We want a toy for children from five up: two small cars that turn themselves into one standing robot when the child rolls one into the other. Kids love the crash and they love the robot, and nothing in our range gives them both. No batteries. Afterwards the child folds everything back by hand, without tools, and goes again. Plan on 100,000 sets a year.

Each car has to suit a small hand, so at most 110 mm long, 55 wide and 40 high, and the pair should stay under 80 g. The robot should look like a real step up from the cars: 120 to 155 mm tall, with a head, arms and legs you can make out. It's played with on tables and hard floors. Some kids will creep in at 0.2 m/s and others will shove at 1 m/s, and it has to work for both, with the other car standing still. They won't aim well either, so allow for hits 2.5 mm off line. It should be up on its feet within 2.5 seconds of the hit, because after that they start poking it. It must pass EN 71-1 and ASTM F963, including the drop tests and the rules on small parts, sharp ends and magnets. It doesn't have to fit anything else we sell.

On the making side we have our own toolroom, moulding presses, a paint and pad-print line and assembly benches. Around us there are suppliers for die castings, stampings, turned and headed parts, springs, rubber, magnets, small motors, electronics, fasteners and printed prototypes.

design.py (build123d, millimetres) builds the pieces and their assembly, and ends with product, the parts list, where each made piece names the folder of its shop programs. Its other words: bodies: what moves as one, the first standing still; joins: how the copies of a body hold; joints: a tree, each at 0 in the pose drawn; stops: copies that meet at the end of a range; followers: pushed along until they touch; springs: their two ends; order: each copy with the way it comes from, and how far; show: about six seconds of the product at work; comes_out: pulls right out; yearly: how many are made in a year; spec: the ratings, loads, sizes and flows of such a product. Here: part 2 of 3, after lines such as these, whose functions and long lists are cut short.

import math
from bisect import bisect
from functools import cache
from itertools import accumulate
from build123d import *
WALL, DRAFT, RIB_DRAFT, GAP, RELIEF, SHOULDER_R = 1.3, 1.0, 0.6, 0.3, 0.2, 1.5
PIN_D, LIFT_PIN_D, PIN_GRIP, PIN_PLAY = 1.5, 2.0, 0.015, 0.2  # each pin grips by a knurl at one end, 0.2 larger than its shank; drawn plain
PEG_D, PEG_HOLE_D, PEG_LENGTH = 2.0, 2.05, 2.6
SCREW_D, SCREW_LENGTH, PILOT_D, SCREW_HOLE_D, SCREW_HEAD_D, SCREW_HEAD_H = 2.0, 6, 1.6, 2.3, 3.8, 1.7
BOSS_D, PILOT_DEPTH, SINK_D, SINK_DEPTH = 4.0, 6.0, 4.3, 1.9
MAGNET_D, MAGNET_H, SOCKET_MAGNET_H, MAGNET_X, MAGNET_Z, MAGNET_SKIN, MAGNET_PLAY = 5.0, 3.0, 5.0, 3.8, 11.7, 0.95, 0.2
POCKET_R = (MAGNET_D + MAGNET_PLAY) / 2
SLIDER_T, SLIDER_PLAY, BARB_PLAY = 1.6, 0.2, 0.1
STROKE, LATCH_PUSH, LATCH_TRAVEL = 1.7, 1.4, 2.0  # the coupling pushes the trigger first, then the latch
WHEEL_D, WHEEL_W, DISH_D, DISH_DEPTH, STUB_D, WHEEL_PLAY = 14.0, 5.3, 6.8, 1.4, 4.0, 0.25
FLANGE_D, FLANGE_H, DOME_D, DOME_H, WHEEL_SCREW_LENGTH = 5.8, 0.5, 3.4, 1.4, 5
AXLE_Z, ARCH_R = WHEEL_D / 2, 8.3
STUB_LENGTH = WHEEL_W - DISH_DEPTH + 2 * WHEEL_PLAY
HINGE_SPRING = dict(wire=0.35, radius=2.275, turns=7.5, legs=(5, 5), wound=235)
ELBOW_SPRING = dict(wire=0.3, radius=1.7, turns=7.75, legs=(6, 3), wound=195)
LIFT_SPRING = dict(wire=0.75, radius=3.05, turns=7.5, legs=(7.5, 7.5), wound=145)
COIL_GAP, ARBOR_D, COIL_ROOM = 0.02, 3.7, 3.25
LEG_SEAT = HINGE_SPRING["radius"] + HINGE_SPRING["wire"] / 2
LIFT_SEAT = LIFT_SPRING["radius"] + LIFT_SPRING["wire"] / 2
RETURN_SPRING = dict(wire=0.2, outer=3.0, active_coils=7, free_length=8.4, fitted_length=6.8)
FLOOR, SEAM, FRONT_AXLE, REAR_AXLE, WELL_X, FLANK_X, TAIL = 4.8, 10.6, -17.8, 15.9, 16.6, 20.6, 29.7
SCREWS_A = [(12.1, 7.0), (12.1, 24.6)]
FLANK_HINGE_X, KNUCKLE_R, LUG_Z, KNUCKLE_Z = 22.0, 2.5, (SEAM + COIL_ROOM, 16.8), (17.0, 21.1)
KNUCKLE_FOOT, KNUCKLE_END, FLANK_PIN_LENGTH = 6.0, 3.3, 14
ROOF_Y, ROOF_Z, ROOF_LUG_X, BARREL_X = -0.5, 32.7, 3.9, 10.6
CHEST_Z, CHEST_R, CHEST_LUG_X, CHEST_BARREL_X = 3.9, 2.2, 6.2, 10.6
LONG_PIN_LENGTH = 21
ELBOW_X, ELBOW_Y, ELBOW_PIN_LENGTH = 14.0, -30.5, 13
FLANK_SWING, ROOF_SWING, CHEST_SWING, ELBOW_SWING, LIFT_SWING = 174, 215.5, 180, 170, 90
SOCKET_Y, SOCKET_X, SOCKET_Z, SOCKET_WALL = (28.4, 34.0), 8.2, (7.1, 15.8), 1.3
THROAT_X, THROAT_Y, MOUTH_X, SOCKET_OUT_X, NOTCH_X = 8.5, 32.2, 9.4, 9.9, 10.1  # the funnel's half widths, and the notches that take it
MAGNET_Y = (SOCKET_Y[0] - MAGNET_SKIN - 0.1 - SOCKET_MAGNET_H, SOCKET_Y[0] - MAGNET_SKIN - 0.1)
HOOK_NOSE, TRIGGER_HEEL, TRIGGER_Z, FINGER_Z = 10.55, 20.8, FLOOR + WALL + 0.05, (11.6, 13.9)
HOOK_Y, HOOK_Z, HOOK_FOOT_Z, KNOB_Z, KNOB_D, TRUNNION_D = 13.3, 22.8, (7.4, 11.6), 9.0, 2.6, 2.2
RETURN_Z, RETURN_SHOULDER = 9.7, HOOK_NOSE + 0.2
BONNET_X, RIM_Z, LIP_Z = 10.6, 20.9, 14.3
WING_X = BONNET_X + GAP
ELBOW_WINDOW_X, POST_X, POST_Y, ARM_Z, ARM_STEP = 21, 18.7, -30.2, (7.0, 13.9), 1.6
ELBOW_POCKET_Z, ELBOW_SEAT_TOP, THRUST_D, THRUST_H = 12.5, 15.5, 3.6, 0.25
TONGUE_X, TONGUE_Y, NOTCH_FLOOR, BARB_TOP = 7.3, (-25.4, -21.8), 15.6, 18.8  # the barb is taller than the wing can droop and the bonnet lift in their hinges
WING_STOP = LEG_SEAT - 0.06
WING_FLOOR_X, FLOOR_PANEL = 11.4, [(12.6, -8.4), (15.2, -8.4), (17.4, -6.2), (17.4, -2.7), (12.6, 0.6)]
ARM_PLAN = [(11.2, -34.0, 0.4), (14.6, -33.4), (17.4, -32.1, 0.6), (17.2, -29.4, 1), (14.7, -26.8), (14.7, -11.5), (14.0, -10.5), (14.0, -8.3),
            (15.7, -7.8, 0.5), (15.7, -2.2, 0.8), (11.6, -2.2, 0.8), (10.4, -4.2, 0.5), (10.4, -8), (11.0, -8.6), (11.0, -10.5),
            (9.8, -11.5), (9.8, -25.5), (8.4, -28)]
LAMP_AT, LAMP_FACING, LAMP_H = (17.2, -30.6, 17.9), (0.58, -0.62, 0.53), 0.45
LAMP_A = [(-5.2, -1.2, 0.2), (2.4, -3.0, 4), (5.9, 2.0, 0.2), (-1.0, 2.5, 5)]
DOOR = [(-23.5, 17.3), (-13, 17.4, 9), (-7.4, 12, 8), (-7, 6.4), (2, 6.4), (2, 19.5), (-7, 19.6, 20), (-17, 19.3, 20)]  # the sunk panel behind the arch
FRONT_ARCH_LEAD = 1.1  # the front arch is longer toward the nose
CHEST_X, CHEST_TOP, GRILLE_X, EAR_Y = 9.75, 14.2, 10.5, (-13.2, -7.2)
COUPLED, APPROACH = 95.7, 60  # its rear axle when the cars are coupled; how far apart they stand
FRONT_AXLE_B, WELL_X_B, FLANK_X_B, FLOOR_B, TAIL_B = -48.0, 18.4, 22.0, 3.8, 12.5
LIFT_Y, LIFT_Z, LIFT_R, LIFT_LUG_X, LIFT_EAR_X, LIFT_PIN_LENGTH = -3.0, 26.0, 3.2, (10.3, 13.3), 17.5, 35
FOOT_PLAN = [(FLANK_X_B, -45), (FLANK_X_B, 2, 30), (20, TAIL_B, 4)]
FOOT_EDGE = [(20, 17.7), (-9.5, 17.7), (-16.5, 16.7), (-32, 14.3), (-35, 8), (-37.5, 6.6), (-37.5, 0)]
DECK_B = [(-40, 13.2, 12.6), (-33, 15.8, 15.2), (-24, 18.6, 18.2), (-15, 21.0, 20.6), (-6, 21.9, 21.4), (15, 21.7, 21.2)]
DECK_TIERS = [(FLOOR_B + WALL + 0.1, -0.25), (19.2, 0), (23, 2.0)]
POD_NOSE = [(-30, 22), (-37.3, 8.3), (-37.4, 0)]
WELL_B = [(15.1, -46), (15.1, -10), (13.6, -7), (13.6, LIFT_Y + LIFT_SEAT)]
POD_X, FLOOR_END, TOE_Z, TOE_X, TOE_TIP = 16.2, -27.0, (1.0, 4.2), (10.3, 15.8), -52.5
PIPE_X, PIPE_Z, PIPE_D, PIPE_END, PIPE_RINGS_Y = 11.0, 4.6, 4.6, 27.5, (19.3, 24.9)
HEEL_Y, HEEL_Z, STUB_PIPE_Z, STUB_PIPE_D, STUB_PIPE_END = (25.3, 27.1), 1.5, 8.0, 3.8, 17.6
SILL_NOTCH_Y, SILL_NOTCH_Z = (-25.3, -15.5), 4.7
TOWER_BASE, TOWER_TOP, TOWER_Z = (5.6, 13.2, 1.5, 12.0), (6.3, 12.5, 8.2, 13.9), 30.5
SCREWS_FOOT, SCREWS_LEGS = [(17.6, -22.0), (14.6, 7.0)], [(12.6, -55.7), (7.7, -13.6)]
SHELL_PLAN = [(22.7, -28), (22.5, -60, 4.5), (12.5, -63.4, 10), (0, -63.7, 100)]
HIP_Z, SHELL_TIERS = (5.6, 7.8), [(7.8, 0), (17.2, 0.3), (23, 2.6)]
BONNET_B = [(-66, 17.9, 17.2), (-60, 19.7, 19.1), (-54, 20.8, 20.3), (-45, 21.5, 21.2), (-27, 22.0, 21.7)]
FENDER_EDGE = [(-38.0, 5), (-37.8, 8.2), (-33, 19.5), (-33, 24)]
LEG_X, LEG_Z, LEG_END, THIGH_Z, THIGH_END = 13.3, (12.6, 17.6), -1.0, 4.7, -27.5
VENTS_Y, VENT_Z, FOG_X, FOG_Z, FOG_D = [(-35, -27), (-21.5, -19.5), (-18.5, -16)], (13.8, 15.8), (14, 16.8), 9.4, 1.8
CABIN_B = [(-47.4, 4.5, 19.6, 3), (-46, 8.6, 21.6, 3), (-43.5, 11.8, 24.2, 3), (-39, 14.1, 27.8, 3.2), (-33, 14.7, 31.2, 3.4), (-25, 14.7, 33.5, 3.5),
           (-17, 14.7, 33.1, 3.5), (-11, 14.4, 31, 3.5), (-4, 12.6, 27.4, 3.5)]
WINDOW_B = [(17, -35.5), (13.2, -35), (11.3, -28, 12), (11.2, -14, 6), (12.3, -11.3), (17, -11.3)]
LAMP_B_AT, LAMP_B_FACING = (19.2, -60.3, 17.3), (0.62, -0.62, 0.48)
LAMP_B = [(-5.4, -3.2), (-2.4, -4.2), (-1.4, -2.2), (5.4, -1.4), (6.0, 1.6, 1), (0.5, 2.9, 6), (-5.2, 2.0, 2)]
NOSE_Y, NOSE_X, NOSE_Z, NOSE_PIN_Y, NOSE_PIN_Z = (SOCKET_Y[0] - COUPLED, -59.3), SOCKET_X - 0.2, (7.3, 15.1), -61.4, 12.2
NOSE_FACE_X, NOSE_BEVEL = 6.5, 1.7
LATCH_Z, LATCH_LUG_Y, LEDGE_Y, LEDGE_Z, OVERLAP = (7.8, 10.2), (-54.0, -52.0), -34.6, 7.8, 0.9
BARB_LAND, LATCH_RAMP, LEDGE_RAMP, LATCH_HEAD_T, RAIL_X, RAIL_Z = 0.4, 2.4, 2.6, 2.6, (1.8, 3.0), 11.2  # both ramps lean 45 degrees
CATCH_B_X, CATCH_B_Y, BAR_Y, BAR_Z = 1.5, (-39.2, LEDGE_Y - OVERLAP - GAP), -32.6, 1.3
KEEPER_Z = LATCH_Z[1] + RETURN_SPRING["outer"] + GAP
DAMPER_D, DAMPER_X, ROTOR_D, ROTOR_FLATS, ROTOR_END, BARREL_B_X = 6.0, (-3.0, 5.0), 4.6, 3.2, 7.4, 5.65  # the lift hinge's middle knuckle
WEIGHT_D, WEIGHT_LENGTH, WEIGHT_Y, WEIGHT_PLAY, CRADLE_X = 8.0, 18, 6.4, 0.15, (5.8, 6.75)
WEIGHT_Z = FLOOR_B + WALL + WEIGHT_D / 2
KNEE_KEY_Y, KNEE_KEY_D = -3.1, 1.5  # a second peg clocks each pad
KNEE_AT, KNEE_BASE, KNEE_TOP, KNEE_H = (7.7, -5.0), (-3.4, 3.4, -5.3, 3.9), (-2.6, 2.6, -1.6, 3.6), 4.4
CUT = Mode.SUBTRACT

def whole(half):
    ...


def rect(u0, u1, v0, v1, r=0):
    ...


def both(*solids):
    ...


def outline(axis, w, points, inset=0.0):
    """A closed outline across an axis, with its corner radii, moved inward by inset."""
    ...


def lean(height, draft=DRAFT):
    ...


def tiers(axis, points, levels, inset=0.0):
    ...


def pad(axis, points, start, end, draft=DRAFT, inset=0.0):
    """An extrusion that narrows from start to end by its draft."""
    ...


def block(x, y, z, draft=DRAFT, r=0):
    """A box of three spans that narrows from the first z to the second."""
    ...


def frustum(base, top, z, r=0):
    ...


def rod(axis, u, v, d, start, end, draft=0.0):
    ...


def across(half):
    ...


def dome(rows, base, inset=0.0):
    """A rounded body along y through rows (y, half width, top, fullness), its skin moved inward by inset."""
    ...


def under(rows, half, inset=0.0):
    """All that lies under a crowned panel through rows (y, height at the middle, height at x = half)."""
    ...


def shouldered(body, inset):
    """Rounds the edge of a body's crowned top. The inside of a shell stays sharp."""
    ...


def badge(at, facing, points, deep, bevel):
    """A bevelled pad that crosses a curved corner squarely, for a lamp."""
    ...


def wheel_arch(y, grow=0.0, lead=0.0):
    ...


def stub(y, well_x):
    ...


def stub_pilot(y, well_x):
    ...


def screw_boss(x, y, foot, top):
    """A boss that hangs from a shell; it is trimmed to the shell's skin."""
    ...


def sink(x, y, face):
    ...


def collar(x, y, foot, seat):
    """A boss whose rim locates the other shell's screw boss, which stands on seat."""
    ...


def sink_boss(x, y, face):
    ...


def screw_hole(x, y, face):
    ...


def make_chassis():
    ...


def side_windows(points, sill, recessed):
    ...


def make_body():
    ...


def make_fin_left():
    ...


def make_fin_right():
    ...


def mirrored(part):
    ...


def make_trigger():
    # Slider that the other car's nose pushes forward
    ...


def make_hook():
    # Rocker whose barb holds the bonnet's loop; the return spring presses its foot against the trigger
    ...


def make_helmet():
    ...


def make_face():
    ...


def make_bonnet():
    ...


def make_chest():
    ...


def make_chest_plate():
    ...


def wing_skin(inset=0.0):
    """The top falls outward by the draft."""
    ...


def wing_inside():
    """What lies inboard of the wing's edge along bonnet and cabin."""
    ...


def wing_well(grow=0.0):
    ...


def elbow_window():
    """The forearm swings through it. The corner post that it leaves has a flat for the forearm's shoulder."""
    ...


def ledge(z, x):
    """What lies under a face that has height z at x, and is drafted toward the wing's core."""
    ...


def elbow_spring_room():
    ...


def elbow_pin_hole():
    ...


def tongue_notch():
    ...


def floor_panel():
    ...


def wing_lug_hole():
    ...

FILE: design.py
def knuckle_room():
    # The wing's lower rear corner is set back to pass the knuckle
    return pad("x", rect(-KNUCKLE_END - 1, 0.4 - LEG_SEAT, 0, SEAM + GAP), FLANK_HINGE_X - KNUCKLE_R - GAP, FLANK_HINGE_X, -DRAFT)


def arm_plan():
    # The outline ends in the shoulder that lies on the wing's corner post when the elbow is open
    shoulder = [Vector(x - ELBOW_X, POST_Y - ELBOW_Y).rotate(Axis.Z, -ELBOW_SWING) for x in (POST_X + 1, POST_X - 1.7)]
    return [*ARM_PLAN, *((ELBOW_X + p.X, ELBOW_Y + p.Y) for p in shoulder)]


@cache
def make_wing_left():
    mid, r, root = wing_skin(WALL / 2), KNUCKLE_R - 0.1, 17.8
    leg_y = ELBOW_Y + ELBOW_SPRING["radius"] + ELBOW_SPRING["wire"] / 2
    with BuildPart() as wing:
        add(wing_skin())
        proud = wing_skin(-RELIEF)
        add([badge(LAMP_AT, LAMP_FACING, LAMP_A, 2.6, 28) & wing_skin(-LAMP_H), pad("x", wheel_arch(FRONT_AXLE, 1.1, FRONT_ARCH_LEAD), 17, 26, 0) & proud])
        add(pad("x", DOOR, 17, 26, 0).cut(wing_skin(0.3)), mode=CUT)
        add(wing_skin(WALL).cut(wing_well(WALL)), mode=CUT)
        add([wing_inside(), block((0, 30), (-45, 5), (-5, FLOOR), 0), pad("z", [(18.8, 5), (18.8, -LEG_SEAT), (30, -LEG_SEAT), (30, 5)], 0, 30, 0), block((0, 30), (-GAP, 5), (0, 30), 0),
             block((0, 30), (-LEG_SEAT, 5), (0, 18.6), 0)], mode=CUT)
        # Plate behind the wheel; rear wall for the spring; floor, which slides under the chest's ear and stops on the chassis when shut
        add(wing_well(WALL) & block((0, 18), (-45, 5), (FLOOR, 30), 0))
        add(pad("x", [(-LEG_SEAT, FLOOR + 0.5), (-LEG_SEAT, 19.6), (-LEG_SEAT - WALL, 19.6), (-LEG_SEAT - WALL, FLOOR + 0.5)], 19.9, 16.1, RIB_DRAFT) & mid)
        edge, arch, top = WING_FLOOR_X, FRONT_AXLE + ARCH_R + 0.6, FLOOR + WALL
        floor = [(edge, EAR_Y[0]), (15.8, EAR_Y[0]), (17, arch), (19.8, arch), (19.8, -LEG_SEAT), (edge + 1.6, WING_STOP, 0.8), (edge, WING_STOP, 0.5)]
        add(pad("z", floor, FLOOR, 9, 0) & ledge(top, edge))
        add([pad("y", [(edge - 1, top - 1), (edge + 2, top + 0.5), (edge - 1, top + 0.5)], EAR_Y[0] - 1, -LEG_SEAT - GAP, 0), floor_panel()], mode=CUT)
        add(wing_well(), mode=CUT)
        add(stub(FRONT_AXLE, WELL_X))
        add(stub_pilot(FRONT_AXLE, WELL_X), mode=CUT)
        # Tongue that reaches under the bonnet; the notch for the bonnet's tooth leaves a barb at its end
        add((pad("x", rect(*TONGUE_Y, ARM_Z[1] + 0.25, BARB_TOP + 0.15), ELBOW_WINDOW_X, TONGUE_X, RIB_DRAFT) & mid).cut(tongue_notch(), wing_well()))
        # Elbow: window and lower lug; the upper bearing with the spring's seat
        add(elbow_window(), mode=CUT)
        lug = block((WING_X + 0.5, 22), (-36, ELBOW_Y + 2.5), (FLOOR, 9), 0)
        add(lug & mid & ledge(ARM_Z[0] - GAP, ELBOW_WINDOW_X))
        bearing = [(-36, ELBOW_SEAT_TOP + 0.1), (leg_y, ELBOW_SEAT_TOP + 0.1), (leg_y, ARM_Z[1] + 0.25), (leg_y + 1, ARM_Z[1] + 0.25), (leg_y + 1, 24), (-36, 24)]
        add(pad("x", bearing, 22, WING_X, RIB_DRAFT, -0.08) & mid)
        add([elbow_pin_hole(), elbow_spring_room()], mode=CUT)
        # Lug of the flank hinge with the spring's arbor
        arm = pad("z", [(root, -7), (19.6, -7), (FLANK_HINGE_X + 1.6, -1.7), (FLANK_HINGE_X - 1.9, 1.3), (root, -LEG_SEAT - 0.1)], SEAM, RIM_Z, 0)
        add(arm.fuse(rod("z", FLANK_HINGE_X, 0, 2 * r, SEAM, RIM_Z)) & pad("x", rect(-9, 9, *LUG_Z), root, 26, RIB_DRAFT))
        # The wall is thicker between lug and wheel well
        add(pad("x", rect(FRONT_AXLE + ARCH_R + 0.4, -LEG_SEAT - 0.3, FLOOR + 0.5, LUG_Z[1] + 1), 19.2, root - 0.8))
        add(rod("z", FLANK_HINGE_X, 0, ARBOR_D, SEAM + 0.1, LUG_Z[0] + 1))
        add(wing_lug_hole(), mode=CUT)
        add(knuckle_room(), mode=CUT)
    return wing.part


def make_wing_right():
    return mirrored(make_wing_left())


@cache
def make_forearm_left():
    (low, top), step = ARM_Z, ARM_Z[0] + ARM_STEP
    leg_x = ELBOW_X - ELBOW_SPRING["radius"] - ELBOW_SPRING["wire"] / 2
    with BuildPart() as arm:
        add(pad("z", arm_plan(), top, low))
        add(pad("x", [(-27, low - 0.5), (-22.5, step), (0, step), (0, low - 0.5)], 5, 20, 0), mode=CUT)
        add(rod("z", ELBOW_X, ELBOW_Y, THRUST_D, low + 0.2, low - THRUST_H))
        # Grooves of the elbow block, cuff and fingers
        add([rod("z", x, y, 0.9, low - 1, top + 1, DRAFT) for x, y in ((13.0, -33.7), (15.2, -33.15))], mode=CUT)
        add([block((x, x + 0.4), (-5.2, 0), (low, step + GAP), 0) for x in (11.9, 13.1, 14.3)] + [block((5, 20), (-13.4, -13), (low, step + 0.25), 0)], mode=CUT)
        # Spring pocket and hollows
        add([rod("z", ELBOW_X, ELBOW_Y, 4.1, ELBOW_POCKET_Z, top + 1, -DRAFT), block((leg_x, 13.7), (ELBOW_Y, -26), (ELBOW_POCKET_Z, top + 1), 0),
             block((leg_x - 0.04, 13.6), (-28, -21), (top + 1, step + WALL)),
             block((11.1, 13.4), (-23, -12.4), (top + 1, step + WALL)), block((11.7, 14.4), (-7, -3.6), (top + 1, step + GAP + WALL))], mode=CUT)
        add(rod("z", ELBOW_X, ELBOW_Y, PIN_D + PIN_PLAY, 0, top), mode=CUT)
    return arm.part


def make_forearm_right():
    return mirrored(make_forearm_left())


# ---------------------------------------------------------------- clear car: foot and deck

def foot_tub(inset=0.0):
    return pad("z", whole(FOOT_PLAN), 19 + inset, FLOOR_B + inset, inset=inset)


def over_foot_edge():
    return pad("x", [*FOOT_EDGE, (-50, 0), (-50, 40), (20, 40)], -30, 30, 0)


def foot_well(grow=0.0):
    return pad("x", wheel_arch(0, grow), WELL_X_B - grow, 27, -DRAFT)


def well_housing(wall):
    return foot_well(wall) & block((WELL_X_B - wall, 30), across(ARCH_R + wall - 0.1), (0, 20), RIB_DRAFT)


FLASH = [(-9, 21.5), (-9.2, 17.5), (-14.8, 11), (-21.2, 10.3), (-15.9, 16.6), (-15.4, 21.5)]


def pipe_bores():
    return [rod("y", PIPE_X, PIPE_Z, 2.3, PIPE_END + 0.5, TAIL_B + 1.5, DRAFT), rod("y", PIPE_X, STUB_PIPE_Z, 1.6, STUB_PIPE_END + 0.5, TAIL_B + 0.3, DRAFT)]


def make_foot():
    with BuildPart() as foot:
        add(foot_tub())
        add(both(pad("x", FLASH, 20, 25, 0) & foot_tub(-RELIEF)))
        add(both(pad("x", [(-10.6, 10.6), (-13.6, 6.6), (-26.4, 6.4), (-24.4, 8.9), (-15, 10), (-13.6, 11.2)], 20, 25, 0).cut(foot_tub(0.35))), mode=CUT)
        # Seam behind the wheel, and the notch in the sill
        add(both(pad("x", [(7.4, 9), (7.9, 9), (8.3, 16.2), (6.6, 18.2), (6.2, 17.9), (7.8, 16)], 18, 25, 0).cut(foot_tub(RELIEF)),
                 block((FLANK_X_B - 0.8, 25), SILL_NOTCH_Y, (FLOOR_B - 0.5, SILL_NOTCH_Z), 10)), mode=CUT)
        add(foot_tub(WALL).cut(*both(well_housing(WALL))), mode=CUT)
        add([over_foot_edge(), block(across(POD_X + 0.25), (-50, FLOOR_END), (0, 10), 0), *both(foot_well())], mode=CUT)
        nose, sill = FOOT_EDGE[-2]
        add(both(stub(0, WELL_X_B), block((POD_X + 0.4, FLANK_X_B - 0.6), (nose, nose + WALL), (FLOOR_B + 0.5, sill), 0)))
        add(both(stub_pilot(0, WELL_X_B)), mode=CUT)
        # Exhaust pipes, a long and a short one each side; the nubs under the long ones are the robot's heels
        root = TAIL_B - 1.2
        # The rings round the long pipes are steps
        add(both(*(rod("y", PIPE_X, PIPE_Z, PIPE_D + (1.5 - k) * GAP, root, y, RIB_DRAFT) for k, y in enumerate((*PIPE_RINGS_Y, PIPE_END)))))
        add(both(block((PIPE_X - 0.9, PIPE_X + 0.9), HEEL_Y, (PIPE_Z - 1.5, HEEL_Z), 3, 0.5), rod("y", PIPE_X, STUB_PIPE_Z, STUB_PIPE_D, root, STUB_PIPE_END, DRAFT)))
        add(both(*pipe_bores()), mode=CUT)
        add(both(collar(*SCREWS_FOOT[1], FLOOR_B + 0.5, FLOOR_B + WALL)))
        add(both(*(screw_hole(x, y, FLOOR_B - SINK_DEPTH) for x, y in SCREWS_FOOT)), mode=CUT)
        # Cradle of the counterweight
        room, end = WEIGHT_D / 2 + WEIGHT_PLAY, WEIGHT_LENGTH / 2 + GAP
        add(both(block((end, end + 1.2), (WEIGHT_Y - 3, TAIL_B - 0.8), (FLOOR_B + 0.5, WEIGHT_Z + 2), RIB_DRAFT),
                 block((CRADLE_X[0] - 0.1, CRADLE_X[1] + 0.1), (WEIGHT_Y - room - 0.2, TAIL_B - 0.8), (FLOOR_B + 0.5, WEIGHT_Z - 2), RIB_DRAFT)
                 .cut(rod("x", WEIGHT_Y, WEIGHT_Z + WEIGHT_PLAY - 0.01, 2 * room, 0, end))))
    return foot.part


@cache
def deck_skin(inset=0.0):
    levels = [(z - (inset > 0) * (k == 0), step) for k, (z, step) in enumerate(DECK_TIERS)]
    nose = pad("x", [*POD_NOSE, (25, 0), (25, 35), (-30, 35)], -29, 29, 0, inset)
    return shouldered((tiers("z", whole(FOOT_PLAN), levels, inset) & under(DECK_B, FLANK_X_B, inset)) & nose, inset)


def deck_well(grow=0.0):
    return pad("z", whole(WELL_B), 0, 35, -RIB_DRAFT, 0.19 - grow)


def tower(inset=0.0):
    """One of the two raised blocks on the tail; with inset, its hollow."""
    x0, x1, y0, y1 = TOWER_BASE
    u0, u1, v0, v1 = TOWER_TOP
    if not inset:
        return frustum(TOWER_BASE, TOWER_TOP, (20.8, TOWER_Z), 0.6)
    return frustum((x0 + inset, x1 - inset, y0 + inset, y1 - inset), (u0 + inset, u1 - inset, v0 + 0.2 * inset, y1 - inset - 0.2), (19.5, TOWER_Z - inset))


def bridge(inset=0.0):
    return block(across(TOWER_BASE[0] + 2 - 1.5 * inset), (LIFT_Y + LIFT_SEAT + 0.4 + inset, TOWER_BASE[3] - 0.2 - inset), (20.8 - inset, 27 - inset))


def lift_pin_hole():
    return rod("x", LIFT_Y, LIFT_Z, LIFT_PIN_D - PIN_GRIP, LIFT_LUG_X[1], LIFT_EAR_X + 1)


def under_deck_edge():
    """The deck's outer wall ends on the foot's edge."""
    return pad("x", [*FOOT_EDGE, (20, 0)], -30, 30, 0).cut(pad("z", whole([(POD_X + 0.3, -46), (POD_X + 0.3, 3)]), -1, 30, 0))


def ledge_core(top):
    """The window through which the mould's core reaches the underside of the catch's ledge."""
    return block(across(CATCH_B_X + 0.1), (CATCH_B_Y[1], LEDGE_Y + GAP), (0, top), 0)


def saddle_sides():
    return block((DAMPER_X[0], DAMPER_X[1] + 0.2), (-9, 9), (TOWER_Z, FLOOR_B + WALL), -RIB_DRAFT)


def make_deck():
    floor, back, shelf = FLOOR_B + WALL, LIFT_Y + DAMPER_D / 2 + 0.03, LIFT_Z - DAMPER_D / 2 - 0.03
    with BuildPart() as deck:
        add(deck_skin())
        scoop = pad("x", [(-12.7, 17.9), (-15, 20.2), (-18, 20.2), (-18, 15), (-15.9, 15)], 18, 25, 0)
        add(both(pad("z", [(15.5, -10.5), (23, -8.8), (23, -15.6), (15.5, -16.5)], 15, 25, 0).cut(scoop) & deck_skin(-RELIEF)))
        add([*both(tower()), bridge()])
        add(deck_well(), mode=CUT)
        add([deck_skin(WALL).cut(deck_well(WALL)), *both(tower(WALL)), bridge(WALL)], mode=CUT)
        add(under_deck_edge(), mode=CUT)
        # Ears of the lift hinge; the saddle that takes the damper's lug, and the seat on which the raised cabin stops
        ear = [(LIFT_Y - 4.4, 20.6), (LIFT_Y + 3.6, 20.6), (LIFT_Y + 2.6, LIFT_Z + 2.6, 2), (LIFT_Y - 2, LIFT_Z + 2.6, 2.4)]
        add(both(pad("x", ear, 12, 19, 0) & block((LIFT_LUG_X[1] + GAP + 0.02, LIFT_EAR_X + 0.1), (-12, 6), (20, 32))))
        saddle = [(back - 2, shelf), (back - 2, shelf - 1.2), (back, shelf - 2.4), (back + 0.2, floor + 0.2), (1.2, floor + 0.2), (1.2, LIFT_Z + LIFT_R), (back + 0.07, LIFT_Z + LIFT_R), (back, shelf)]
        add(pad("x", saddle, -9, 9, 0) & saddle_sides())
        raised = cabin_b().rotate(Axis((0, LIFT_Y, LIFT_Z), (-1, 0, 0)), LIFT_SWING)
        add([block(across(5.4), (0.9, 2.9), (26, 31.2), r=0.3).cut(raised), block((DAMPER_X[0] + 0.2, DAMPER_X[1]), (back + 0.1, 1.5), (LIFT_Z + 2, 31.1)).cut(raised)])
        add(both(lift_pin_hole()), mode=CUT)
        # Cross bar and toes; the toes run on under the bar as ribs, and the bar is deep between them
        bar = [(7, BAR_Y), (2 * CATCH_B_X, BAR_Y), (2 * CATCH_B_X, CATCH_B_Y[0] - 0.2)]
        add(pad("z", whole([(POD_X, FLOOR_END - 0.2), (POD_X, -38), (TOE_X[1], -39), (TOE_X[0] - 1, -41), (7, -37), *bar]), TOE_Z[1] - WALL - 0.1, TOE_Z[1], 0))
        add(pad("z", whole([(TOE_X[0] + 1, FLOOR_END - 0.2), (TOE_X[0] + 1, BAR_Y), *bar[1:]]), TOE_Z[1] - WALL, BAR_Z, inset=0.02))
        add(both(block((WELL_B[0][0] - 0.2, POD_X), (-37.3, FLOOR_END - 0.2), (TOE_Z[1] - 0.5, floor + 0.6), 0),
                 Solid.make_loft([outline("y", y, rect(TOE_X[0] + k, TOE_X[1] - k, TOE_Z[0], top))
                                  for y, k, top in ((-37, 0, TOE_Z[1] - GAP), (TOE_TIP, 0.4, TOE_Z[0] + 2))], ruled=True),
                 pad("z", rect(*TOE_X, -37.5, FLOOR_END - 1), TOE_Z[1] - WALL, TOE_Z[0], inset=0.05)))
        add(both(block((TOE_X[0] + 1.4, TOE_X[1] - 1.4), (TOE_TIP + 1.2, -42), (TOE_Z[0] + 1.2, 6), -DRAFT)), mode=CUT)
        (front, rear), land = CATCH_B_Y, LEDGE_Z + BARB_LAND
        catch = [(front, TOE_Z[1] - 0.5), (rear, TOE_Z[1] - 0.5), (rear - 0.05, LEDGE_Z), (LEDGE_Y, LEDGE_Z), (LEDGE_Y, land), (LEDGE_Y - LEDGE_RAMP, land + LEDGE_RAMP), (front + 0.12, land + LEDGE_RAMP)]
        add(pad("x", catch, -2, 2, 0) & block(across(CATCH_B_X + 0.05), (-45, 0), (TOE_Z[0], 12), RIB_DRAFT))
        add(ledge_core(TOE_Z[1] + 0.1), mode=CUT)
        # Bosses, and ribs that keep the counterweight in its cradle
        add(both(*(screw_boss(x, y, floor, 26) & under(DECK_B, FLANK_X_B, WALL / 2) for x, y in SCREWS_FOOT)))
        add(both(block(CRADLE_X, (LIFT_Y + LIFT_SEAT + 1, WEIGHT_Y + 2), (WEIGHT_Z + WEIGHT_D / 2 + WEIGHT_PLAY, 21), -RIB_DRAFT)))
    return deck.part


# ---------------------------------------------------------------- clear car: legs and shell

@cache
def cabin_b(inset=0.0):
    tail = LIFT_Y - LIFT_SEAT - inset
    return dome(CABIN_B, LEG_Z[1], inset) & pad("x", [(tail, LEG_Z[1] - inset), (tail - 0.2, 37), (-50, 37), (-50, LEG_Z[1] - inset)], -20, 20, 0)


def behind_fenders():
    return pad("x", [*FENDER_EDGE, (0, 24), (0, 5)], -29, 29, 0)


@cache
def front_b(inset=0.0):
    levels = [(z - (inset > 0) * (k == 0), step) for k, (z, step) in enumerate(SHELL_TIERS)]
    return shouldered(tiers("z", whole(SHELL_PLAN), levels, inset) & under(BONNET_B, FLANK_X_B, inset), inset)


def shell_notches():
    mouth = whole([(NOTCH_X + 2, -64.9), (NOTCH_X + 0.2, -63), (NOTCH_X + 0.2, -60.5)])
    return [*both(pad("x", wheel_arch(FRONT_AXLE_B), WELL_X_B + 1, 27, 0)), pad("z", mouth, 5, SOCKET_Z[1] + SOCKET_WALL + GAP)]


def rotor_slot():
    return block((BARREL_B_X - 1, ROTOR_END + 0.3), (LIFT_Y - ROTOR_FLATS / 2 - 0.04, LIFT_Y + ROTOR_FLATS / 2 + 0.04), (LIFT_Z - LIFT_R, LIFT_Z + LIFT_R), 0)


def shell_lug_hole():
    return rod("x", LIFT_Y, LIFT_Z, LIFT_PIN_D + PIN_PLAY, -LIFT_LUG_X[1] - 1, LIFT_LUG_X[1] + 1)

def make_shell():
    r = LIFT_R - 0.2
    with BuildPart() as shell:
        add(front_b())
        # Slit lamps, flares of the arches, ribs at the bumper's corners, and fog lamps
        slit = pad("x", [(-56.9, 17.9), (-60.3, 17.0), (-60.3, 17.6), (-56.9, 18.5)], 19, 25, 0)
        trim = [badge(LAMP_B_AT, LAMP_B_FACING, LAMP_B, 4.6, 12).cut(slit), pad("x", wheel_arch(FRONT_AXLE_B, 1.5), 21.8, 27, 0),
                pad("x", [(-59.3, 5), (-59.3, 13.2), (-59.9, 13.2), (-60.3, 5)], 19, 25, 0), *(rod("y", x, FOG_Z, FOG_D, -66, -61) for x in FOG_X)]
        add(both(*(piece & front_b(-RELIEF) for piece in trim)))
        # Creases, badge and louvres of the bonnet
        creases = [[(5.0, -46), (5.6, -46), (5.9, -55.3), (5.3, -55.3)], [(14.2, -40), (15.0, -40), (12.2, -62.3), (11.4, -62.3)],
                   [(20.1, -47.5), (17.1, -49.1), (15.1, -55.3), (15.7, -55.3), (17.5, -49.5), (20.1, -48.1)], [(0.2, -61.4), (1.9, -59.4), (1.3, -59.4), (0.2, -60.7)],
                   *([(8.2, y), (10.2, y + 1), (10.2, y + 0.3), (8.2, y - 0.7)] for y in (-50, -52, -54))]
        sunk = under(BONNET_B, FLANK_X_B, 0.25)
        add(both(*(pad("z", c, 16, 25, 0).cut(sunk) for c in creases)), mode=CUT)
        add(behind_fenders(), mode=CUT)
        add(cabin_b())
        # Side windows, and the seams of windscreen and roof
        sunk = dome(CABIN_B, LEG_Z[1], RELIEF)
        add(side_windows(WINDOW_B, 24.3, sunk), mode=CUT)
        seams = whole([(0, -33.9), (5.6, -33.9), (4.7, -46), (5.2, -46), (6.2, -33.4), (9.6, -23.6), (10.9, -22.2), (10.6, -21.8), (9.2, -23.3), (5.8, -33.4), (0, -33.4)])
        add(pad("z", seams, 21.9, 40, 0).cut(sunk), mode=CUT)
        # Lugs of the lift hinge, with the spring's arbor on the right one and the slot for the damper's rotor on the left one
        lug = [(-10, 19.5), (LIFT_Y - LIFT_SEAT - 0.1, 19.5), (LIFT_Y - LIFT_SEAT - 0.1, LIFT_Z - r), (LIFT_Y + r, LIFT_Z - r, r), (LIFT_Y + r, LIFT_Z + r, r), (LIFT_Y - 2.5, LIFT_Z + r, 3), (-10, 24)]
        add(both(pad("x", lug, 9, 15, 0) & block((LIFT_LUG_X[0] - 0.1, LIFT_LUG_X[1] + 0.03), (-14, 4), (19, 31), RIB_DRAFT)))
        add([rod("x", LIFT_Y, LIFT_Z, 4.6, -LIFT_LUG_X[0] - 1, DAMPER_X[0] - 0.25), rod("x", LIFT_Y, LIFT_Z, 2 * r - 0.1, BARREL_B_X, LIFT_LUG_X[0] + 1)])
        add([front_b(WALL) & block(across(30), (-70, -32), (0, 30), 0), cabin_b(WALL)], mode=CUT)
        add([*shell_notches(), shell_lug_hole(), rotor_slot()], mode=CUT)
        # Bosses, and the rib that keeps the latch and its spring down
        (x, y), (u, v) = SCREWS_LEGS
        panel = under(BONNET_B, FLANK_X_B, WALL / 2)
        cabin_boss = screw_boss(u, v, LEG_Z[0] + SINK_DEPTH + WALL, 36)
        add(both(screw_boss(x, y, HIP_Z[0] + SINK_DEPTH + WALL, 26) & panel, cabin_boss.cut(block(across(30), (-30, 0), (20, 40), 0)).fuse(cabin_boss & cabin_b(WALL / 2))))
        low, end = LATCH_Z[1] + GAP, LEDGE_Y + 1
        keeper = [(LATCH_LUG_Y[0] - 3, 32), (LATCH_LUG_Y[0] - 2.8, low), (LATCH_LUG_Y[0] - 0.05, low), (LATCH_LUG_Y[0], KEEPER_Z), (end, KEEPER_Z), (end + GAP, 32)]
        rib = pad("x", keeper, -2, 2, 0) & block(across(0.45), (-70, 0), (low - 1, 33), -RIB_DRAFT)
        add([rib & panel, rib & cabin_b(WALL / 2)])
    return shell.part


HIP_PLAN = [(0, NOSE_Y[1]), (NOTCH_X, NOSE_Y[1]), (NOTCH_X, -62.8), (NOTCH_X + 0.5, -63.3), (13, -63.1), (22.2, -59.8, 3), (22.2, FRONT_AXLE_B - ARCH_R), (WELL_X_B, FRONT_AXLE_B - ARCH_R),
            (WELL_X_B, FRONT_AXLE_B + ARCH_R), (22.4, FRONT_AXLE_B + ARCH_R), (22.4, -38.1), (0, -38.1)]


def leg_hulls(inset=0.0):
    """Legs, the step from the hips, and the thighs; with inset, their hollows."""
    top, front = LEG_Z[1] + inset, -41 - 3 * inset
    return [pad("z", rect(*across(LEG_X), front + 3, LEG_END, 0.8), top, LEG_Z[0] + inset, inset=inset),
            pad("z", rect(*across(LEG_X - 0.2), front + 0.2, -35), LEG_Z[0] + 0.5 + inset, HIP_Z[0] + inset, inset=inset),
            pad("z", rect(*across(7.9), front + 0.4, THIGH_END, 1.5), LEG_Z[0] + 0.6 + inset, THIGH_Z + inset, inset=inset)]


def leg_gap(grow=0.0):
    return block(across(1.8 + grow), (THIGH_END + 0.2 - grow, 2), (LEG_Z[0] - 1, LEG_Z[0] + 3 + grow))


def catch_opening():
    return block(across(RAIL_X[0]), (CATCH_B_Y[0] - 0.5, THIGH_END - WALL - 0.1), (THIGH_Z + WALL, RAIL_Z + 1), -RIB_DRAFT).fuse(
        block(across(RAIL_X[0]), (CATCH_B_Y[0] - 0.5, THIGH_END - WALL - 0.1), (0, THIGH_Z + WALL), 0))


def nose_pin_hole(d):
    return rod("x", NOSE_PIN_Y, NOSE_PIN_Z, d, -NOSE_X - 1, NOSE_X + 1)


def make_legs():
    channel, spring_end = SLIDER_T / 2 + SLIDER_PLAY, LATCH_LUG_Y[1] + RETURN_SPRING["fitted_length"]
    with BuildPart() as legs:
        add(pad("z", whole(HIP_PLAN), HIP_Z[1], HIP_Z[0]))
        add(pad("z", whole([(9, -58.3), (17.1, -57.5), (17.1, -39.6)]), HIP_Z[1] + 1, HIP_Z[0] + WALL, 0), mode=CUT)
        add(leg_hulls())
        add(tiers("z", whole([(14.2, -53), (14.2, -41.6), (7.6, -37.2)]), [(HIP_Z[0] + 0.2, 0), (THIGH_Z, 0.7)]))
        add([h.cut(leg_gap(WALL)) for h in leg_hulls(WALL)], mode=CUT)
        add(leg_gap(), mode=CUT)
        # Groove between the thighs, armour lines of thighs and shins, and vents in the shins' sides
        add(pad("z", whole([(2.6, -55), (2.6, -52.8), (1.8, -51.4), (1.8, THIGH_END + 1)]), THIGH_Z - 0.5, THIGH_Z + 0.5, 30), mode=CUT)
        add(both(*(pad("x", rect(*y, *VENT_Z), LEG_X - RELIEF, LEG_X + 1, 0) for y in VENTS_Y)), mode=CUT)
        lines = [([(5, -52), (5.5, -52), (5.5, -44), (3.3, -40), (3.3, -29), (2.8, -29), (2.8, -40), (5, -44)], THIGH_Z), ([(9.6, -52), (10.1, -52), (10.1, -41), (9.6, -41)], THIGH_Z),
                 *(([(7.5, y), (12.5, y + 1.8), (12.5, y + 2.4), (7.5, y + 0.6)], LEG_Z[0]) for y in (-21.5, -19.7))]
        add(both(*(pad("z", points, z - 1, z + 0.25, 0) for points, z in lines)), mode=CUT)
        add(both(block((8.6, LEG_X - 0.3), (-35.5, -23), (LEG_Z[0] + 0.3, LEG_Z[0] - 0.9), 15)))
        # Plates behind the wheels, and the front wall with its gussets and two prongs for the nose block
        add(both(block((WELL_X_B - WALL - 0.1, WELL_X_B - 0.03), (FRONT_AXLE_B - 5.5, FRONT_AXLE_B + ARCH_R), (HIP_Z[0] + 0.5, AXLE_Z + ARCH_R + 0.5), RIB_DRAFT), stub(FRONT_AXLE_B, WELL_X_B)))
        add(both(stub_pilot(FRONT_AXLE_B, WELL_X_B)), mode=CUT)
        add(block(across(9.2), (NOSE_Y[1] + 0.02, NOSE_Y[1] + WALL + 0.1), (HIP_Z[0] + 0.5, NOSE_Z[1] + 0.5), RIB_DRAFT))
        add(both(block((MAGNET_X - 2.2, MAGNET_X + 2.4), (NOSE_Y[0] + MAGNET_SKIN + MAGNET_H + MAGNET_PLAY, NOSE_Y[1] + 0.5), (MAGNET_Z - 2.4, MAGNET_Z + 2.4), RIB_DRAFT)))
        gusset = [(NOSE_Y[1] + 1, HIP_Z[0] + 0.6), (NOSE_Y[1] + 9, HIP_Z[0] + 0.6), (NOSE_Y[1] + 1, NOSE_Z[1])]
        add(both(pad("x", gusset, 4, 8, 0) & block((5.3, 6.5), (-70, -40), (HIP_Z[0], 20), RIB_DRAFT)))
        add(nose_pin_hole(PIN_D - PIN_GRIP), mode=CUT)
        # Channel of the latch, with the spring's pocket, and the rails that carry its head beside the opening for the catch
        add(block(across(channel + 1.3), (NOSE_Y[1] + 0.5, spring_end + 1), (THIGH_Z + 0.8, LATCH_Z[1] + 2.6), RIB_DRAFT))
        add(block(across(RAIL_X[1]), (spring_end + 0.5, THIGH_END - 0.6), (THIGH_Z + 0.7, RAIL_Z), RIB_DRAFT))
        add(block(across(2.9), (LATCH_LUG_Y[1] - 1, spring_end + 1.3), (THIGH_Z + 0.9, LATCH_Z[1] + 2.8), RIB_DRAFT))
        add([block(across(channel), (-70, CATCH_B_Y[0]), (LATCH_Z[0] - 0.05, 20), -RIB_DRAFT), block(across(1.65), (LATCH_LUG_Y[1] - 0.2, spring_end), (LATCH_Z[1] - 0.1, 20), -RIB_DRAFT), catch_opening()], mode=CUT)
        for (x, y), face in zip(SCREWS_LEGS, (HIP_Z[0], LEG_Z[0])):
            add(both(sink_boss(x, y, face)))
            add(both(sink(x, y, face), screw_hole(x, y, face)), mode=CUT)
        add(both(rod("z", *KNEE_AT, BOSS_D, LEG_Z[0] + 0.5, LEG_Z[0] + PEG_LENGTH, DRAFT)))
        add(both(rod("z", *KNEE_AT, PEG_HOLE_D, LEG_Z[0] - 1, LEG_Z[0] + PEG_LENGTH + 1),
                 rod("z", KNEE_AT[0], KNEE_AT[1] + KNEE_KEY_Y, KNEE_KEY_D + 0.1, LEG_Z[0] - 1, LEG_Z[0] + WALL + 0.1)), mode=CUT)
    return legs.part


def knee_room():
    x0, x1, y0, y1 = KNEE_BASE
    u0, u1, v0, v1 = KNEE_TOP
    return frustum((x0 + 1, x1 - 1, y0 + 1.3, y1 - 1), (u0 + 0.7, u1 - 0.7, v0 + 0.2, v1 - 0.9), (0, -KNEE_H + 1.2))


def make_knee_pad():
    with BuildPart() as knee:
        add(frustum(KNEE_BASE, KNEE_TOP, (0, -KNEE_H), 0.5))
        add(knee_room().cut(rod("z", 0, KNEE_KEY_Y, KNEE_KEY_D, -KNEE_H, 1), block(across(0.55), (KNEE_KEY_Y, 0), (-KNEE_H, 1), RIB_DRAFT)), mode=CUT)
        add([rod("z", 0, 0, PEG_D, -KNEE_H + 0.5, PEG_LENGTH), rod("z", 0, KNEE_KEY_Y, KNEE_KEY_D, 0, WALL), block(across(2.5), (-0.55, 0.55), (-KNEE_H + 1, 0))])
    return knee.part


def nose_slot():
    """The latch's tongue lies in it, and the other car's pusher rib enters it."""
    return pad("y", rect(*across(SLIDER_T / 2 + SLIDER_PLAY), 5, LATCH_Z[1] + SLIDER_PLAY), NOSE_Y[1], NOSE_Y[0] - 1, -RIB_DRAFT)


def make_nose_block():
    face, back = NOSE_Y
    with BuildPart() as nose:
        add(tiers("y", rect(*across(NOSE_X), *NOSE_Z, 0.7), [(back, 0), (face + 0.5, 0.07), (face, 0.5)]))
        add(tiers("y", rect(-5, 5, NOSE_Z[1] - 1, NOSE_Z[1] + 0.5), [(back, 0), (face + 0.6, 0.07), (face + 0.1, 0.55)]))
        # Bevels that lead into the funnel, and the step across the top
        add(both(pad("z", [(NOSE_FACE_X, face), (NOSE_X, face + NOSE_BEVEL), (NOSE_X + 1, face + NOSE_BEVEL), (NOSE_X + 1, face - 1), (NOSE_FACE_X, face - 1)], 0, 20, 0)), mode=CUT)
        add([nose_slot(), block(across(4), (face - 1, face + 1.5), (NOSE_Z[1] + 0.2, 20), 0)], mode=CUT)
        # Pockets of the magnets and the prongs
        add(both(rod("y", MAGNET_X, MAGNET_Z, 2 * POCKET_R - 0.02, face + MAGNET_SKIN, back),
                 pad("y", rect(MAGNET_X - POCKET_R, MAGNET_X + POCKET_R, MAGNET_Z - POCKET_R, MAGNET_Z + POCKET_R), face + MAGNET_SKIN + MAGNET_H, back + 1, -RIB_DRAFT)), mode=CUT)
        add(pad("y", rect(*across(MAGNET_X), MAGNET_Z - POCKET_R, LATCH_Z[1] + SLIDER_PLAY - 0.05), face + MAGNET_SKIN + MAGNET_H, back + 1, -RIB_DRAFT), mode=CUT)
        add(nose_pin_hole(PIN_D + 0.05), mode=CUT)
    return nose.part


def make_latch():
    # Slider whose barb holds the legs down on the deck's catch. Its head is thicker, and two slippers right over the barb carry the load to the rails
    (low, top), tongue, tip, tail = LATCH_Z, NOSE_Y[0] + GAP, LEDGE_Y - OVERLAP, THIGH_END - WALL - LATCH_TRAVEL - GAP
    barb, riser, arch, crown = LEDGE_Z - BARB_PLAY, CATCH_B_Y[0] - LATCH_TRAVEL - GAP, RAIL_Z + 0.03, KEEPER_Z - SLIDER_PLAY
    sole = barb - BARB_LAND - LATCH_RAMP
    with BuildPart() as latch:
        with BuildSketch(Plane.YZ):
            Polygon((tongue, low), (riser, low), (riser, arch - 2 * GAP), (riser + 2 * GAP, arch), (tail, arch), (tail, crown), (riser - 1, crown), (riser - 2.8, top), (LATCH_LUG_Y[1], top),
                    (LATCH_LUG_Y[1], top + 3), (LATCH_LUG_Y[0], top + 3), (LATCH_LUG_Y[0], top), (tongue, top), align=None)
        extrude(amount=SLIDER_T / 2, both=True)
        with BuildSketch(Plane.YZ):
            Polygon((tip - 1.2, arch), (LEDGE_Y - GAP, arch), (LEDGE_Y + GAP, arch - 2 * GAP), (LEDGE_Y + GAP, barb), (tip, barb), (tip, barb - BARB_LAND), (tip + LATCH_RAMP, sole),
                    (tail, sole), (tail, crown), (tip - 1.2, crown), align=None)
        extrude(amount=LATCH_HEAD_T / 2, both=True)
        with BuildSketch(Plane.YZ), Locations((LEDGE_Y - OVERLAP / 2, (arch + crown) / 2)):
            Rectangle(3, crown - arch)
        extrude(amount=RAIL_X[1], both=True)
    return latch.part


# ---------------------------------------------------------------- wheels, pins, springs, bought parts

def make_wheel():
    r, bore, dish = WHEEL_D / 2, STUB_D / 2 + 0.15, WHEEL_W - DISH_DEPTH
    section = [(bore, 0), (bore + 1.1, 0), (bore + 1.25, dish - WALL), (r - 1.6, dish - WALL), (r - 1.45, 0), (r, 0), (r - lean(WHEEL_W), WHEEL_W, 1.2),
               (r - 1.5, WHEEL_W), (DISH_D / 2 + 0.8, WHEEL_W - 0.6), (DISH_D / 2, WHEEL_W - 0.6), (DISH_D / 2 - 0.1, dish), (bore - 0.04, dish)]
    with BuildPart() as wheel:
        revolve(Face(outline("y", 0, section)), Axis.Z)
    return wheel.part


def pin(d, length):
    with BuildPart() as part:
        Cylinder(d / 2, length, align=(Align.CENTER, Align.CENTER, Align.MIN))
        chamfer(part.edges().filter_by(GeomType.CIRCLE), d / 10)
    return part.part


def make_long_pin():
    return pin(PIN_D, LONG_PIN_LENGTH)


def make_short_pin():
    return pin(PIN_D, FLANK_PIN_LENGTH)


def make_elbow_pin():
    return pin(PIN_D, ELBOW_PIN_LENGTH)


def make_lift_pin():
    return pin(LIFT_PIN_D, LIFT_PIN_LENGTH)


def make_counterweight():
    # Brings the coupled cars' centre of mass from 4 ahead of the toes' tips to 2.5 behind them, so that a fast pair doesn't trip over them
    return pin(WEIGHT_D, WEIGHT_LENGTH)


def spring_path(size, hand):
    """The coil, the tip of its first leg and the tip of its last. The coil starts on +x and rises along z; hand 1 is right-handed."""
    wire, radius, turns, (first, last) = (size[k] for k in ("wire", "radius", "turns", "legs"))
    coil = Edge.make_helix(wire + COIL_GAP, turns * (wire + COIL_GAP), radius, center=(0, 0, wire / 2), lefthand=hand < 0)
    come, go = (Vector(way.X, way.Y).normalized() for way in (coil % 0, coil % 1))
    return coil, coil @ 0 - come * first, coil @ 1 + go * last


def torsion_spring(size, hand):
    coil, start, end = spring_path(size, hand)
    path = Wire([Edge.make_line(start, coil @ 0), coil, Edge.make_line(coil @ 1, end)])
    with BuildPart() as spring:
        with BuildSketch(Plane(start, x_dir=(1, 0, 0), z_dir=coil @ 0 - start)):
            Circle(size["wire"] / 2)
        sweep(path=path)
    return spring.part


def make_hinge_spring_right():
    return torsion_spring(HINGE_SPRING, 1)


def make_hinge_spring_left():
    return torsion_spring(HINGE_SPRING, -1)


def make_elbow_spring_right():
    return torsion_spring(ELBOW_SPRING, 1)


def make_elbow_spring_left():
    return torsion_spring(ELBOW_SPRING, -1)


def make_lift_spring():
    return torsion_spring(LIFT_SPRING, 1)


def make_return_spring():
    # The room that the fitted coil takes
    with BuildPart() as spring:
        with BuildSketch():
            Circle(RETURN_SPRING["outer"] / 2)
            Circle(RETURN_SPRING["outer"] / 2 - RETURN_SPRING["wire"], mode=CUT)
        extrude(amount=RETURN_SPRING["fitted_length"])
    return spring.part


def screw(length, head, top):
    with BuildPart() as part:
        revolve(Face(outline("y", 0, [(0, -length), (0.2, -length), (SCREW_D / 2, 1.6 - length), (SCREW_D / 2, 0), *head, (0, top)])), Axis.Z)
        with BuildSketch(Plane.XY.offset(top)):
            Rectangle(2.1, 0.55)
            Rectangle(0.55, 2.1)
        extrude(amount=-0.9, mode=CUT)
    return part.part


def make_screw():
    return screw(SCREW_LENGTH, [(SCREW_HEAD_D / 2, 0), (SCREW_HEAD_D / 2, 0.95), (1.3, SCREW_HEAD_H)], SCREW_HEAD_H)


def make_wheel_screw():
    top = FLANGE_H + DOME_H
    return screw(WHEEL_SCREW_LENGTH, [(FLANGE_D / 2, 0), (FLANGE_D / 2, FLANGE_H), (DOME_D / 2, FLANGE_H), (DOME_D / 2, top, 0.8)], top)


def make_damper_case():
    # Barrel damper filled with silicone oil, along z from its closed end. The square lug holds it against turning
    with BuildPart() as case:
        with BuildSketch():
            Circle(DAMPER_D / 2)
            Rectangle(DAMPER_D / 2, DAMPER_D / 2, align=(Align.MIN, Align.MAX))
            Circle(ROTOR_FLATS / 2 + 0.05, mode=CUT)
        extrude(amount=DAMPER_X[1] - DAMPER_X[0])
    return case.part


def make_damper_rotor():
    # Its rotor runs on the lift pin; the shell turns it by two flats
    case, end = DAMPER_X[1] - DAMPER_X[0], ROTOR_END - DAMPER_X[0]
    with BuildPart() as rotor:
        add([rod("z", 0, 0, ROTOR_FLATS, 0, case + 0.3), rod("z", 0, 0, ROTOR_D, case + 0.05, end)])
        add(both(block((ROTOR_FLATS / 2, ROTOR_D), across(ROTOR_D), (BARREL_B_X - DAMPER_X[0] - 0.1, end), 0)), mode=CUT)
        add(rod("z", 0, 0, LIFT_PIN_D + 0.1, 0, end), mode=CUT)
    return rotor.part


def disc_magnet(height):
    with BuildPart() as magnet:
        Cylinder(MAGNET_D / 2, height, align=(Align.CENTER, Align.CENTER, Align.MIN))
        chamfer(magnet.edges().filter_by(GeomType.CIRCLE), 0.2)
    return magnet.part


def make_magnet():
    return disc_magnet(MAGNET_H)


def make_socket_magnet():
    return disc_magnet(SOCKET_MAGNET_H)


# ---------------------------------------------------------------- assembly

B_Y = COUPLED + APPROACH
CLEAR_CAR = Pos(0, B_Y, 0)
SIDES = (("left", 1), ("right", -1))
AXLES = [("front", FRONT_AXLE, WELL_X), ("rear", REAR_AXLE, WELL_X), ("hip", B_Y + FRONT_AXLE_B, WELL_X_B), ("heel", B_Y, WELL_X_B)]
SCREW_SEATS = [(x, y, FLOOR + SINK_DEPTH) for x, y in SCREWS_A] + [(x, B_Y + y, face + SINK_DEPTH) for (x, y), face in zip(SCREWS_LEGS, (HIP_Z[0], LEG_Z[0]))] + [(x, B_Y + y, FLOOR_B) for x, y in SCREWS_FOOT]
RETURN_SPRING_A = (0, HOOK_NOSE - RETURN_SPRING["fitted_length"], RETURN_Z)
RETURN_SPRING_B = (0, B_Y + LATCH_LUG_Y[1], LATCH_Z[1] + 0.05 + RETURN_SPRING["outer"] / 2)


def toward(origin, z_dir, x_dir=None):
    return Plane(origin, x_dir=x_dir, z_dir=z_dir).location


# Each torsion spring: its sizes, hand, place, and the bodies on which its first and its last leg press
TORSION = {
    "Hinge spring left-1": (HINGE_SPRING, -1, toward((FLANK_HINGE_X, 0, SEAM + 0.06), (0, 0, 1), (0, 1, 0)), "torso", "wing left"),
    "Hinge spring right-1": (HINGE_SPRING, 1, toward((-FLANK_HINGE_X, 0, SEAM + 0.06), (0, 0, 1), (0, 1, 0)), "torso", "wing right"),
    "Hinge spring left-2": (HINGE_SPRING, -1, toward((ROOF_LUG_X + 0.1, ROOF_Y, ROOF_Z), (1, 0, 0), (0, -1, 0)), "bonnet", "torso"),
    "Hinge spring right-2": (HINGE_SPRING, 1, toward((CHEST_LUG_X - COIL_ROOM + 0.06, 0, CHEST_Z), (1, 0, 0), (0, -1, 0)), "chest", "torso"),
    "Elbow spring right-1": (ELBOW_SPRING, 1, toward((ELBOW_X, ELBOW_Y, ELBOW_POCKET_Z + 0.06), (0, 0, 1), (-1, 0, 0)), "forearm left", "wing left"),
    "Elbow spring left-1": (ELBOW_SPRING, -1, toward((-ELBOW_X, ELBOW_Y, ELBOW_POCKET_Z + 0.06), (0, 0, 1), (1, 0, 0)), "forearm right", "wing right"),
    "Lift spring-1": (LIFT_SPRING, 1, toward((-LIFT_LUG_X[0] + 0.15, B_Y + LIFT_Y, LIFT_Z), (1, 0, 0), (0, 1, 0)), "foot", "legs"),
}
SEATED = {name: row[2] for name, row in TORSION.items()}
DAMPER = toward((DAMPER_X[0], B_Y + LIFT_Y, LIFT_Z), (1, 0, 0), (0, 1, 0))

if __name__ == "__main__":
    wheel, wheel_screw, body_screw, magnet, knee_pad = make_wheel(), make_wheel_screw(), make_screw(), make_magnet(), make_knee_pad()
    long_pin, short_pin, elbow_pin, return_spring = make_long_pin(), make_short_pin(), make_elbow_pin(), make_return_spring()
    spring_left, spring_right, socket_magnet = make_hinge_spring_left(), make_hinge_spring_right(), make_socket_magnet()
    assembly = Compound(children=[
        Location() * make_chassis(),  # Chassis-1
        Location() * make_body(),  # Body-1
        Location() * make_fin_left(),  # Fin left-1
        Location() * make_fin_right(),  # Fin right-1
        Location() * make_face(),  # Face-1
        Location() * make_helmet(),  # Helmet-1
        Location() * make_trigger(),  # Trigger-1
        Location() * make_hook(),  # Hook-1
        Location() * make_bonnet(),  # Bonnet-1
        Location() * make_chest(),  # Chest-1
        Location() * make_chest_plate(),  # Chest plate-1
        Location() * make_wing_left(),  # Wing left-1
        Location() * make_wing_right(),  # Wing right-1
        Location() * make_forearm_left(),  # Forearm left-1
        Location() * make_forearm_right(),  # Forearm right-1
        CLEAR_CAR * make_foot(),  # Foot-1
        CLEAR_CAR * make_deck(),  # Deck-1
        CLEAR_CAR * make_legs(),  # Legs-1
        CLEAR_CAR * make_shell(),  # Shell-1
        CLEAR_CAR * make_nose_block(),  # Nose block-1
        CLEAR_CAR * make_latch(),  # Latch-1
        *[CLEAR_CAR * Pos(s * KNEE_AT[0], KNEE_AT[1], LEG_Z[0]) * knee_pad for _, s in SIDES],  # Knee pad
        *[toward((s * (x + WHEEL_PLAY), y, AXLE_Z), (s, 0, 0)) * wheel for _, y, x in AXLES for _, s in SIDES],  # Wheel
        *[toward((s * (x + STUB_LENGTH), y, AXLE_Z), (s, 0, 0)) * wheel_screw for _, y, x in AXLES for _, s in SIDES],  # Wheel screw
        *[toward((s * x, y, z), (0, 0, -1)) * body_screw for x, y, z in SCREW_SEATS for _, s in SIDES],  # Screw
        *[toward((s * MAGNET_X, B_Y + NOSE_Y[0] + MAGNET_SKIN, MAGNET_Z), (0, 1, 0)) * magnet for _, s in SIDES],  # Magnet
        *[toward((s * MAGNET_X, MAGNET_Y[0], MAGNET_Z), (0, 1, 0)) * socket_magnet for _, s in SIDES],  # Socket magnet
        *[toward((-LONG_PIN_LENGTH / 2 + out, y, z), (1, 0, 0)) * long_pin for out, y, z in ((0.4, ROOF_Y, ROOF_Z), (0, 0, CHEST_Z))],  # Long pin
        *[Pos(s * FLANK_HINGE_X, 0, KNUCKLE_FOOT) * short_pin for _, s in SIDES],  # Short pin
        toward((-FLANK_PIN_LENGTH / 2, B_Y + NOSE_PIN_Y, NOSE_PIN_Z), (1, 0, 0)) * short_pin,  # Short pin-3
        *[Pos(s * ELBOW_X, ELBOW_Y, FLOOR) * elbow_pin for _, s in SIDES],  # Elbow pin
        toward((-LIFT_PIN_LENGTH / 2, B_Y + LIFT_Y, LIFT_Z), (1, 0, 0)) * make_lift_pin(),  # Lift pin-1
        toward((-WEIGHT_LENGTH / 2, B_Y + WEIGHT_Y, WEIGHT_Z), (1, 0, 0)) * make_counterweight(),  # Counterweight-1
        DAMPER * make_damper_case(),  # Damper case-1
        DAMPER * make_damper_rotor(),  # Damper rotor-1
        SEATED["Hinge spring left-1"] * spring_left,  # Hinge spring left-1
        SEATED["Hinge spring left-2"] * spring_left,  # Hinge spring left-2
        SEATED["Hinge spring right-1"] * spring_right,  # Hinge spring right-1
        SEATED["Hinge spring right-2"] * spring_right,  # Hinge spring right-2
        SEATED["Elbow spring left-1"] * make_elbow_spring_left(),  # Elbow spring left-1
        SEATED["Elbow spring right-1"] * make_elbow_spring_right(),  # Elbow spring right-1
        SEATED["Lift spring-1"] * make_lift_spring(),  # Lift spring-1
        *[toward(at, (0, 1, 0)) * return_spring for at in (RETURN_SPRING_A, RETURN_SPRING_B)],  # Return spring
    ])


# ---------------------------------------------------------------- product

BLUE, CLEAR_BLUE, GOLD = "#0f62d6 plastic", "#1238b4 translucent plastic", "#e8a93a paint"
UP, DOWN, AHEAD, BEHIND = [0, 0, 1], [0, 0, -1], [0, -1, 0], [0, 1, 0]
WHEELS = [(f"{axle} wheel {side}", axle, s, x, y) for axle, y, x in AXLES for side, s in SIDES]
HOOK_SWING = round(math.degrees(math.asin(STROKE / (HOOK_Z - KNOB_Z))), 2)
ROLLED = round(-math.degrees(APPROACH / AXLE_Z))


def made(name, material, finish):
    return {"folder": name.lower().replace(" ", "_"), "material": material, "finish": finish}


def tapping(name, length, grams):
    return {"bought": name, "material": "steel", "finish": "zinc steel", "grams": grams,
            "threads": [{"male": True, "d": SCREW_D, "pitch": -0.9, "from": [0, 0, 0], "to": [0, 0, -length]}]}


def hinge(name, on, moves, at, axis, swing, holds_by, after):
    return {"name": name, "type": "hinge", "on": on, "moves": moves, "at": at, "axis": axis, "range": [0, swing], "holds_by": holds_by, "after": after}


def torsion(copy, size, hand, place, first, last):
    _, start, end = spring_path(size, hand)
    return {"copy": copy, "from": [first, list((place * Pos(start)).position)], "to": [last, list((place * Pos(end)).position)]}


def put(copies, way=None, travel=25, **more):
    return {"put": copies if isinstance(copies, list) else [copies], **({"from": way, "travel": travel} if way else {}), **more}


def opened(at, axis, angle=90):
    return {"at": at, "axis": axis, "angle": angle}


def wheel_steps(k):
    outward = [WHEELS[k - 1][2], 0, 0]
    return [put(f"Wheel-{k}", outward, 8), put(f"Wheel screw-{k}", outward, 8)]


def arm_steps(k, side, s, other):
    return [{"group": f"elbow {side}", "steps": [put(f"Forearm {side}-1"), put(f"Elbow spring {other}-1", UP, 6)]},
            {"group": f"arm {side}", "steps": [put(f"Wing {side}-1"), put(f"@elbow {side}", [-s, 0, 0], 16, turn=opened([s * ELBOW_X, ELBOW_Y, 0], [0, 0, s], 50)),
                                              put(f"Elbow pin-{k}", DOWN, 14), put(f"Hinge spring {side}-1", path=[[0, 0, -3.6], [0, 10, 0]]), *wheel_steps(k)]},
            put(f"@arm {side}", [s, 0, 0], turn=opened([s * FLANK_HINGE_X, 0, 0], [0, 0, s], 160)), put(f"Short pin-{k}", DOWN, 18)]


COUPLE = {"couple": APPROACH}
OPEN = {**COUPLE, "lift": LIFT_SWING, "roof": ROOF_SWING}
SPREAD = {**OPEN, "flank left": FLANK_SWING, "flank right": FLANK_SWING}

# No motors, cells or cables: the springs are wound by folding the cars, and the collision lets them go.
# Chain of catches: nose block - trigger - hook - bonnet - wings - chest and forearms; pusher rib - latch - legs.
# The magnets pull 1.8 N where the latch begins to move and 4 N when seated; trigger and latch take about 1.4 N together.
# The lift spring gives 53 N mm against 32 of weight, and 20 against 5 when the robot stands.
# The lift pin and the spring's arbor get a film of silicone grease as they are put together
product = {
    "name": "Two-car collision robot",
    "yearly": 100000,
